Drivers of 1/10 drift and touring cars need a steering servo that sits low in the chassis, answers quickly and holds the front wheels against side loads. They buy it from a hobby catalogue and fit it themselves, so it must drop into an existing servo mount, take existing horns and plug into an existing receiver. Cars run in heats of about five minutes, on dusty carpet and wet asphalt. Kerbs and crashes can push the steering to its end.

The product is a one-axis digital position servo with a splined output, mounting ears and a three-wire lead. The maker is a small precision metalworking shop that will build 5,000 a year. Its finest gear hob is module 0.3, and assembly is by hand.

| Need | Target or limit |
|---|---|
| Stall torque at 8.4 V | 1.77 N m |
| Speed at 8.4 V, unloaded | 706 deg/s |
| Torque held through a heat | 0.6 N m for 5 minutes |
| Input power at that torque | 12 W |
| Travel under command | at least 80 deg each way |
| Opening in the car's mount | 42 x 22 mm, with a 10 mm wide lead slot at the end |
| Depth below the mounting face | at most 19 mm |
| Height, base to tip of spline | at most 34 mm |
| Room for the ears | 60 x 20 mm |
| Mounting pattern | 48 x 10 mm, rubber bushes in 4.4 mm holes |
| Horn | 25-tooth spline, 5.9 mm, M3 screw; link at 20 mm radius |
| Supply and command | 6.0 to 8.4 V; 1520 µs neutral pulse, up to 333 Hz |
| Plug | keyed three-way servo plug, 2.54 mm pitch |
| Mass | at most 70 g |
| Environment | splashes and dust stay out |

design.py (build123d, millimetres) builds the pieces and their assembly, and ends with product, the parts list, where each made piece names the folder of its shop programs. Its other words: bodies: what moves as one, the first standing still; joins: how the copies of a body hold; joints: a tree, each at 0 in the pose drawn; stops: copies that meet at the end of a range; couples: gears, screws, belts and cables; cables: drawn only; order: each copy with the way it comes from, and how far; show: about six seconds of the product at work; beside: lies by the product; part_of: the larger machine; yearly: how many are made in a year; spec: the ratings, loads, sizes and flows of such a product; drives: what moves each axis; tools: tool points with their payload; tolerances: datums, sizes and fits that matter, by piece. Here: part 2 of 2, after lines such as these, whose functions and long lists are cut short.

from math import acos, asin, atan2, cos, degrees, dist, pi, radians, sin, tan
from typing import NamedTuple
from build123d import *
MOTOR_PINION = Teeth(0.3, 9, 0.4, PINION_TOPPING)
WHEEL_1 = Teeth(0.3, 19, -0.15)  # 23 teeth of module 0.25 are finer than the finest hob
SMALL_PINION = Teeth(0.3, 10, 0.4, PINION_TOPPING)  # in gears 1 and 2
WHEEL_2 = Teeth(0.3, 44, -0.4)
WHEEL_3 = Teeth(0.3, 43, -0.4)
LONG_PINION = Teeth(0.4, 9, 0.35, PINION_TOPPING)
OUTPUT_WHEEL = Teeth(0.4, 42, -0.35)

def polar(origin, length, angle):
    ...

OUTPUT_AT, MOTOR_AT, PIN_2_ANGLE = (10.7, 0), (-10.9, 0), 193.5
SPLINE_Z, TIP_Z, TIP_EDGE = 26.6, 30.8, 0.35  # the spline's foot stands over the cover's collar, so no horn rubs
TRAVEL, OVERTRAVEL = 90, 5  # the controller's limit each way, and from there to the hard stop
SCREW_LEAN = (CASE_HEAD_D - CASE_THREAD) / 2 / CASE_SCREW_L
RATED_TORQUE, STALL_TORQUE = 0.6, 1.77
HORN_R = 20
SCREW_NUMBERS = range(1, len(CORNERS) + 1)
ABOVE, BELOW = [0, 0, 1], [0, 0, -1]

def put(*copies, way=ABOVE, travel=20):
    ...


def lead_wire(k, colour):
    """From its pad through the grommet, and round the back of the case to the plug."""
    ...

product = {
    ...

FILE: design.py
    "couples": [
        {"follows": "gear 3", "drive": "output", "ratio": -OUTPUT_WHEEL.count / LONG_PINION.count, "between": ["Long pinion-1", "Output gear-1"]},
        {"follows": "gear 2", "drive": "gear 3", "ratio": -WHEEL_3.count / SMALL_PINION.count, "between": ["Small pinion-2", "Wheel 3-1"]},
        {"follows": "gear 1", "drive": "gear 2", "ratio": -WHEEL_2.count / SMALL_PINION.count, "between": ["Small pinion-1", "Wheel 2-1"]},
        {"follows": "rotor", "drive": "gear 1", "ratio": -WHEEL_1.count / MOTOR_PINION.count, "between": ["Motor pinion-1", "Wheel 1-1"]},
    ],
    "drives": [{"joint": "output", "by": ["Motor-1", "Rotor-1"], "rated": RATED_TORQUE, "peak": STALL_TORQUE, "speed": 706, "brake": False}],
    "tools": [{"on": "Output gear-1", "at": [*polar(OUTPUT_AT, HORN_R, 90), TIP_Z], "payload_kg": 9}],  # 18 kg cm: the pull at stall on a horn, which is an accessory
    # Rails: VBAT, 6.0 to 8.4 V, from the receiver or a two-cell pack by the red and brown cores of the lead (22 AWG, J1): 1.4 A at the rated torque,
    #   4.2 A for a second at most; +5V, 30 mA, from the regulator U2, for the controller U1 and the potentiometer.
    # Motor: from the H-bridge Q1 to Q4 (12 A), which drives, freewheels and brakes; its two tabs are soldered into the board (M1).
    #   The shunt R7 and U1's comparator end each pulse at 4.2 A, in a reversal too; the thermistor R9 lies in thermal compound under the can's rim.
    # Potentiometer: +5V, wiper to U1's converter, and ground; its three legs are soldered into the board (RV1).
    # Command: 1520 us at neutral, up to 333 Hz, by the orange core to U1's comparator and timer. No holding brake or stop button: without pulses the bridge is off.
    "cables": [lead_wire(k, colour) for k, colour in zip((-1, 0, 1), ("brown", "red", "orange"))],
    "order": [
        {"group": "body", "steps": [
            {"put": ["Middle case-1"]},
            put("Short pin-1", "Short pin-2", "Long pin-1"),
            {"group": "motor", "steps": [{"put": ["Motor-1", "Rotor-1"]}, put("Motor pinion-1")]},
            put("@motor", way=BELOW, travel=25),
            put("Motor screw-1", "Motor screw-2"),
            put("Potentiometer-1", "Potentiometer shaft-1", way=BELOW),
            put("Potentiometer screw-1", "Potentiometer screw-2", way=BELOW),
            # The lead comes with its grommet and is soldered to the board on the bench; tabs and legs are soldered once the board is screwed down.
            put("Grommet-1", "Control board-1", way=BELOW),
            put("Board screw-1", "Board screw-2", way=BELOW)]},
        {"put": ["Bottom cover-1"]},
        put("Insulator-1"),
        put("Case seal-1"),
        put("@body"),
        {"group": "output", "steps": [
            {"put": ["Output gear-1"]},
            put("Bearing inner ring-1", "Bearing outer ring-1", way=BELOW)]},
        put("@output"),
        {"group": "gear 3", "steps": [{"put": ["Long pinion-1"]}, put("Wheel 3-1")]},
        put("@gear 3"),
        {"group": "gear 1", "steps": [{"put": ["Wheel 1-1"]}, put("Small pinion-1")]},
        put("@gear 1"),
        {"group": "gear 2", "steps": [{"put": ["Small pinion-2"]}, put("Wheel 2-1")]},
        put("@gear 2"),
        put("Bearing inner ring-2", "Bearing outer ring-2"),
        put("Shaft ring-1"),
        put("Case seal-2"),
        put("Plug-1"),  # it comes crimped to the lead, which goes in with the grommet
        put("Top cover-1"),
        *[{"group": f"screw {k}", "steps": [{"put": [f"Case screw-{k}"]}, put(f"Screw seal-{k}", way=[0, -1, -SCREW_LEAN])]} for k in SCREW_NUMBERS],
        *[put(f"@screw {k}") for k in SCREW_NUMBERS],
    ],
    "beside": ["Top cover-1", *[f"{name}-{k}" for name in ("Case screw", "Screw seal") for k in SCREW_NUMBERS]],
    "show": [{"move": {"output": 45}, "seconds": 1}, {"move": {"output": -45}, "seconds": 1.5}, {"move": {"output": TRAVEL}, "seconds": 1.5},
             {"move": {"output": -TRAVEL}, "seconds": 1.5}, {"move": {"output": 0}, "seconds": 1}],
    # The rated torque puts 3.7 W into the winding, which the case bears for some ten minutes in still air; a stall puts in 34 W.
    # From the measured current and the can's temperature U1 works out the winding's, and lowers the current limit to keep it under 120 C
    "spec": {"grams": 55, "volts": 8.4, "watts": 12, "mates": [["Output gear-1", "M3"]], "loads": [{"joint": "output", "newton_metres": STALL_TORQUE}]},
}
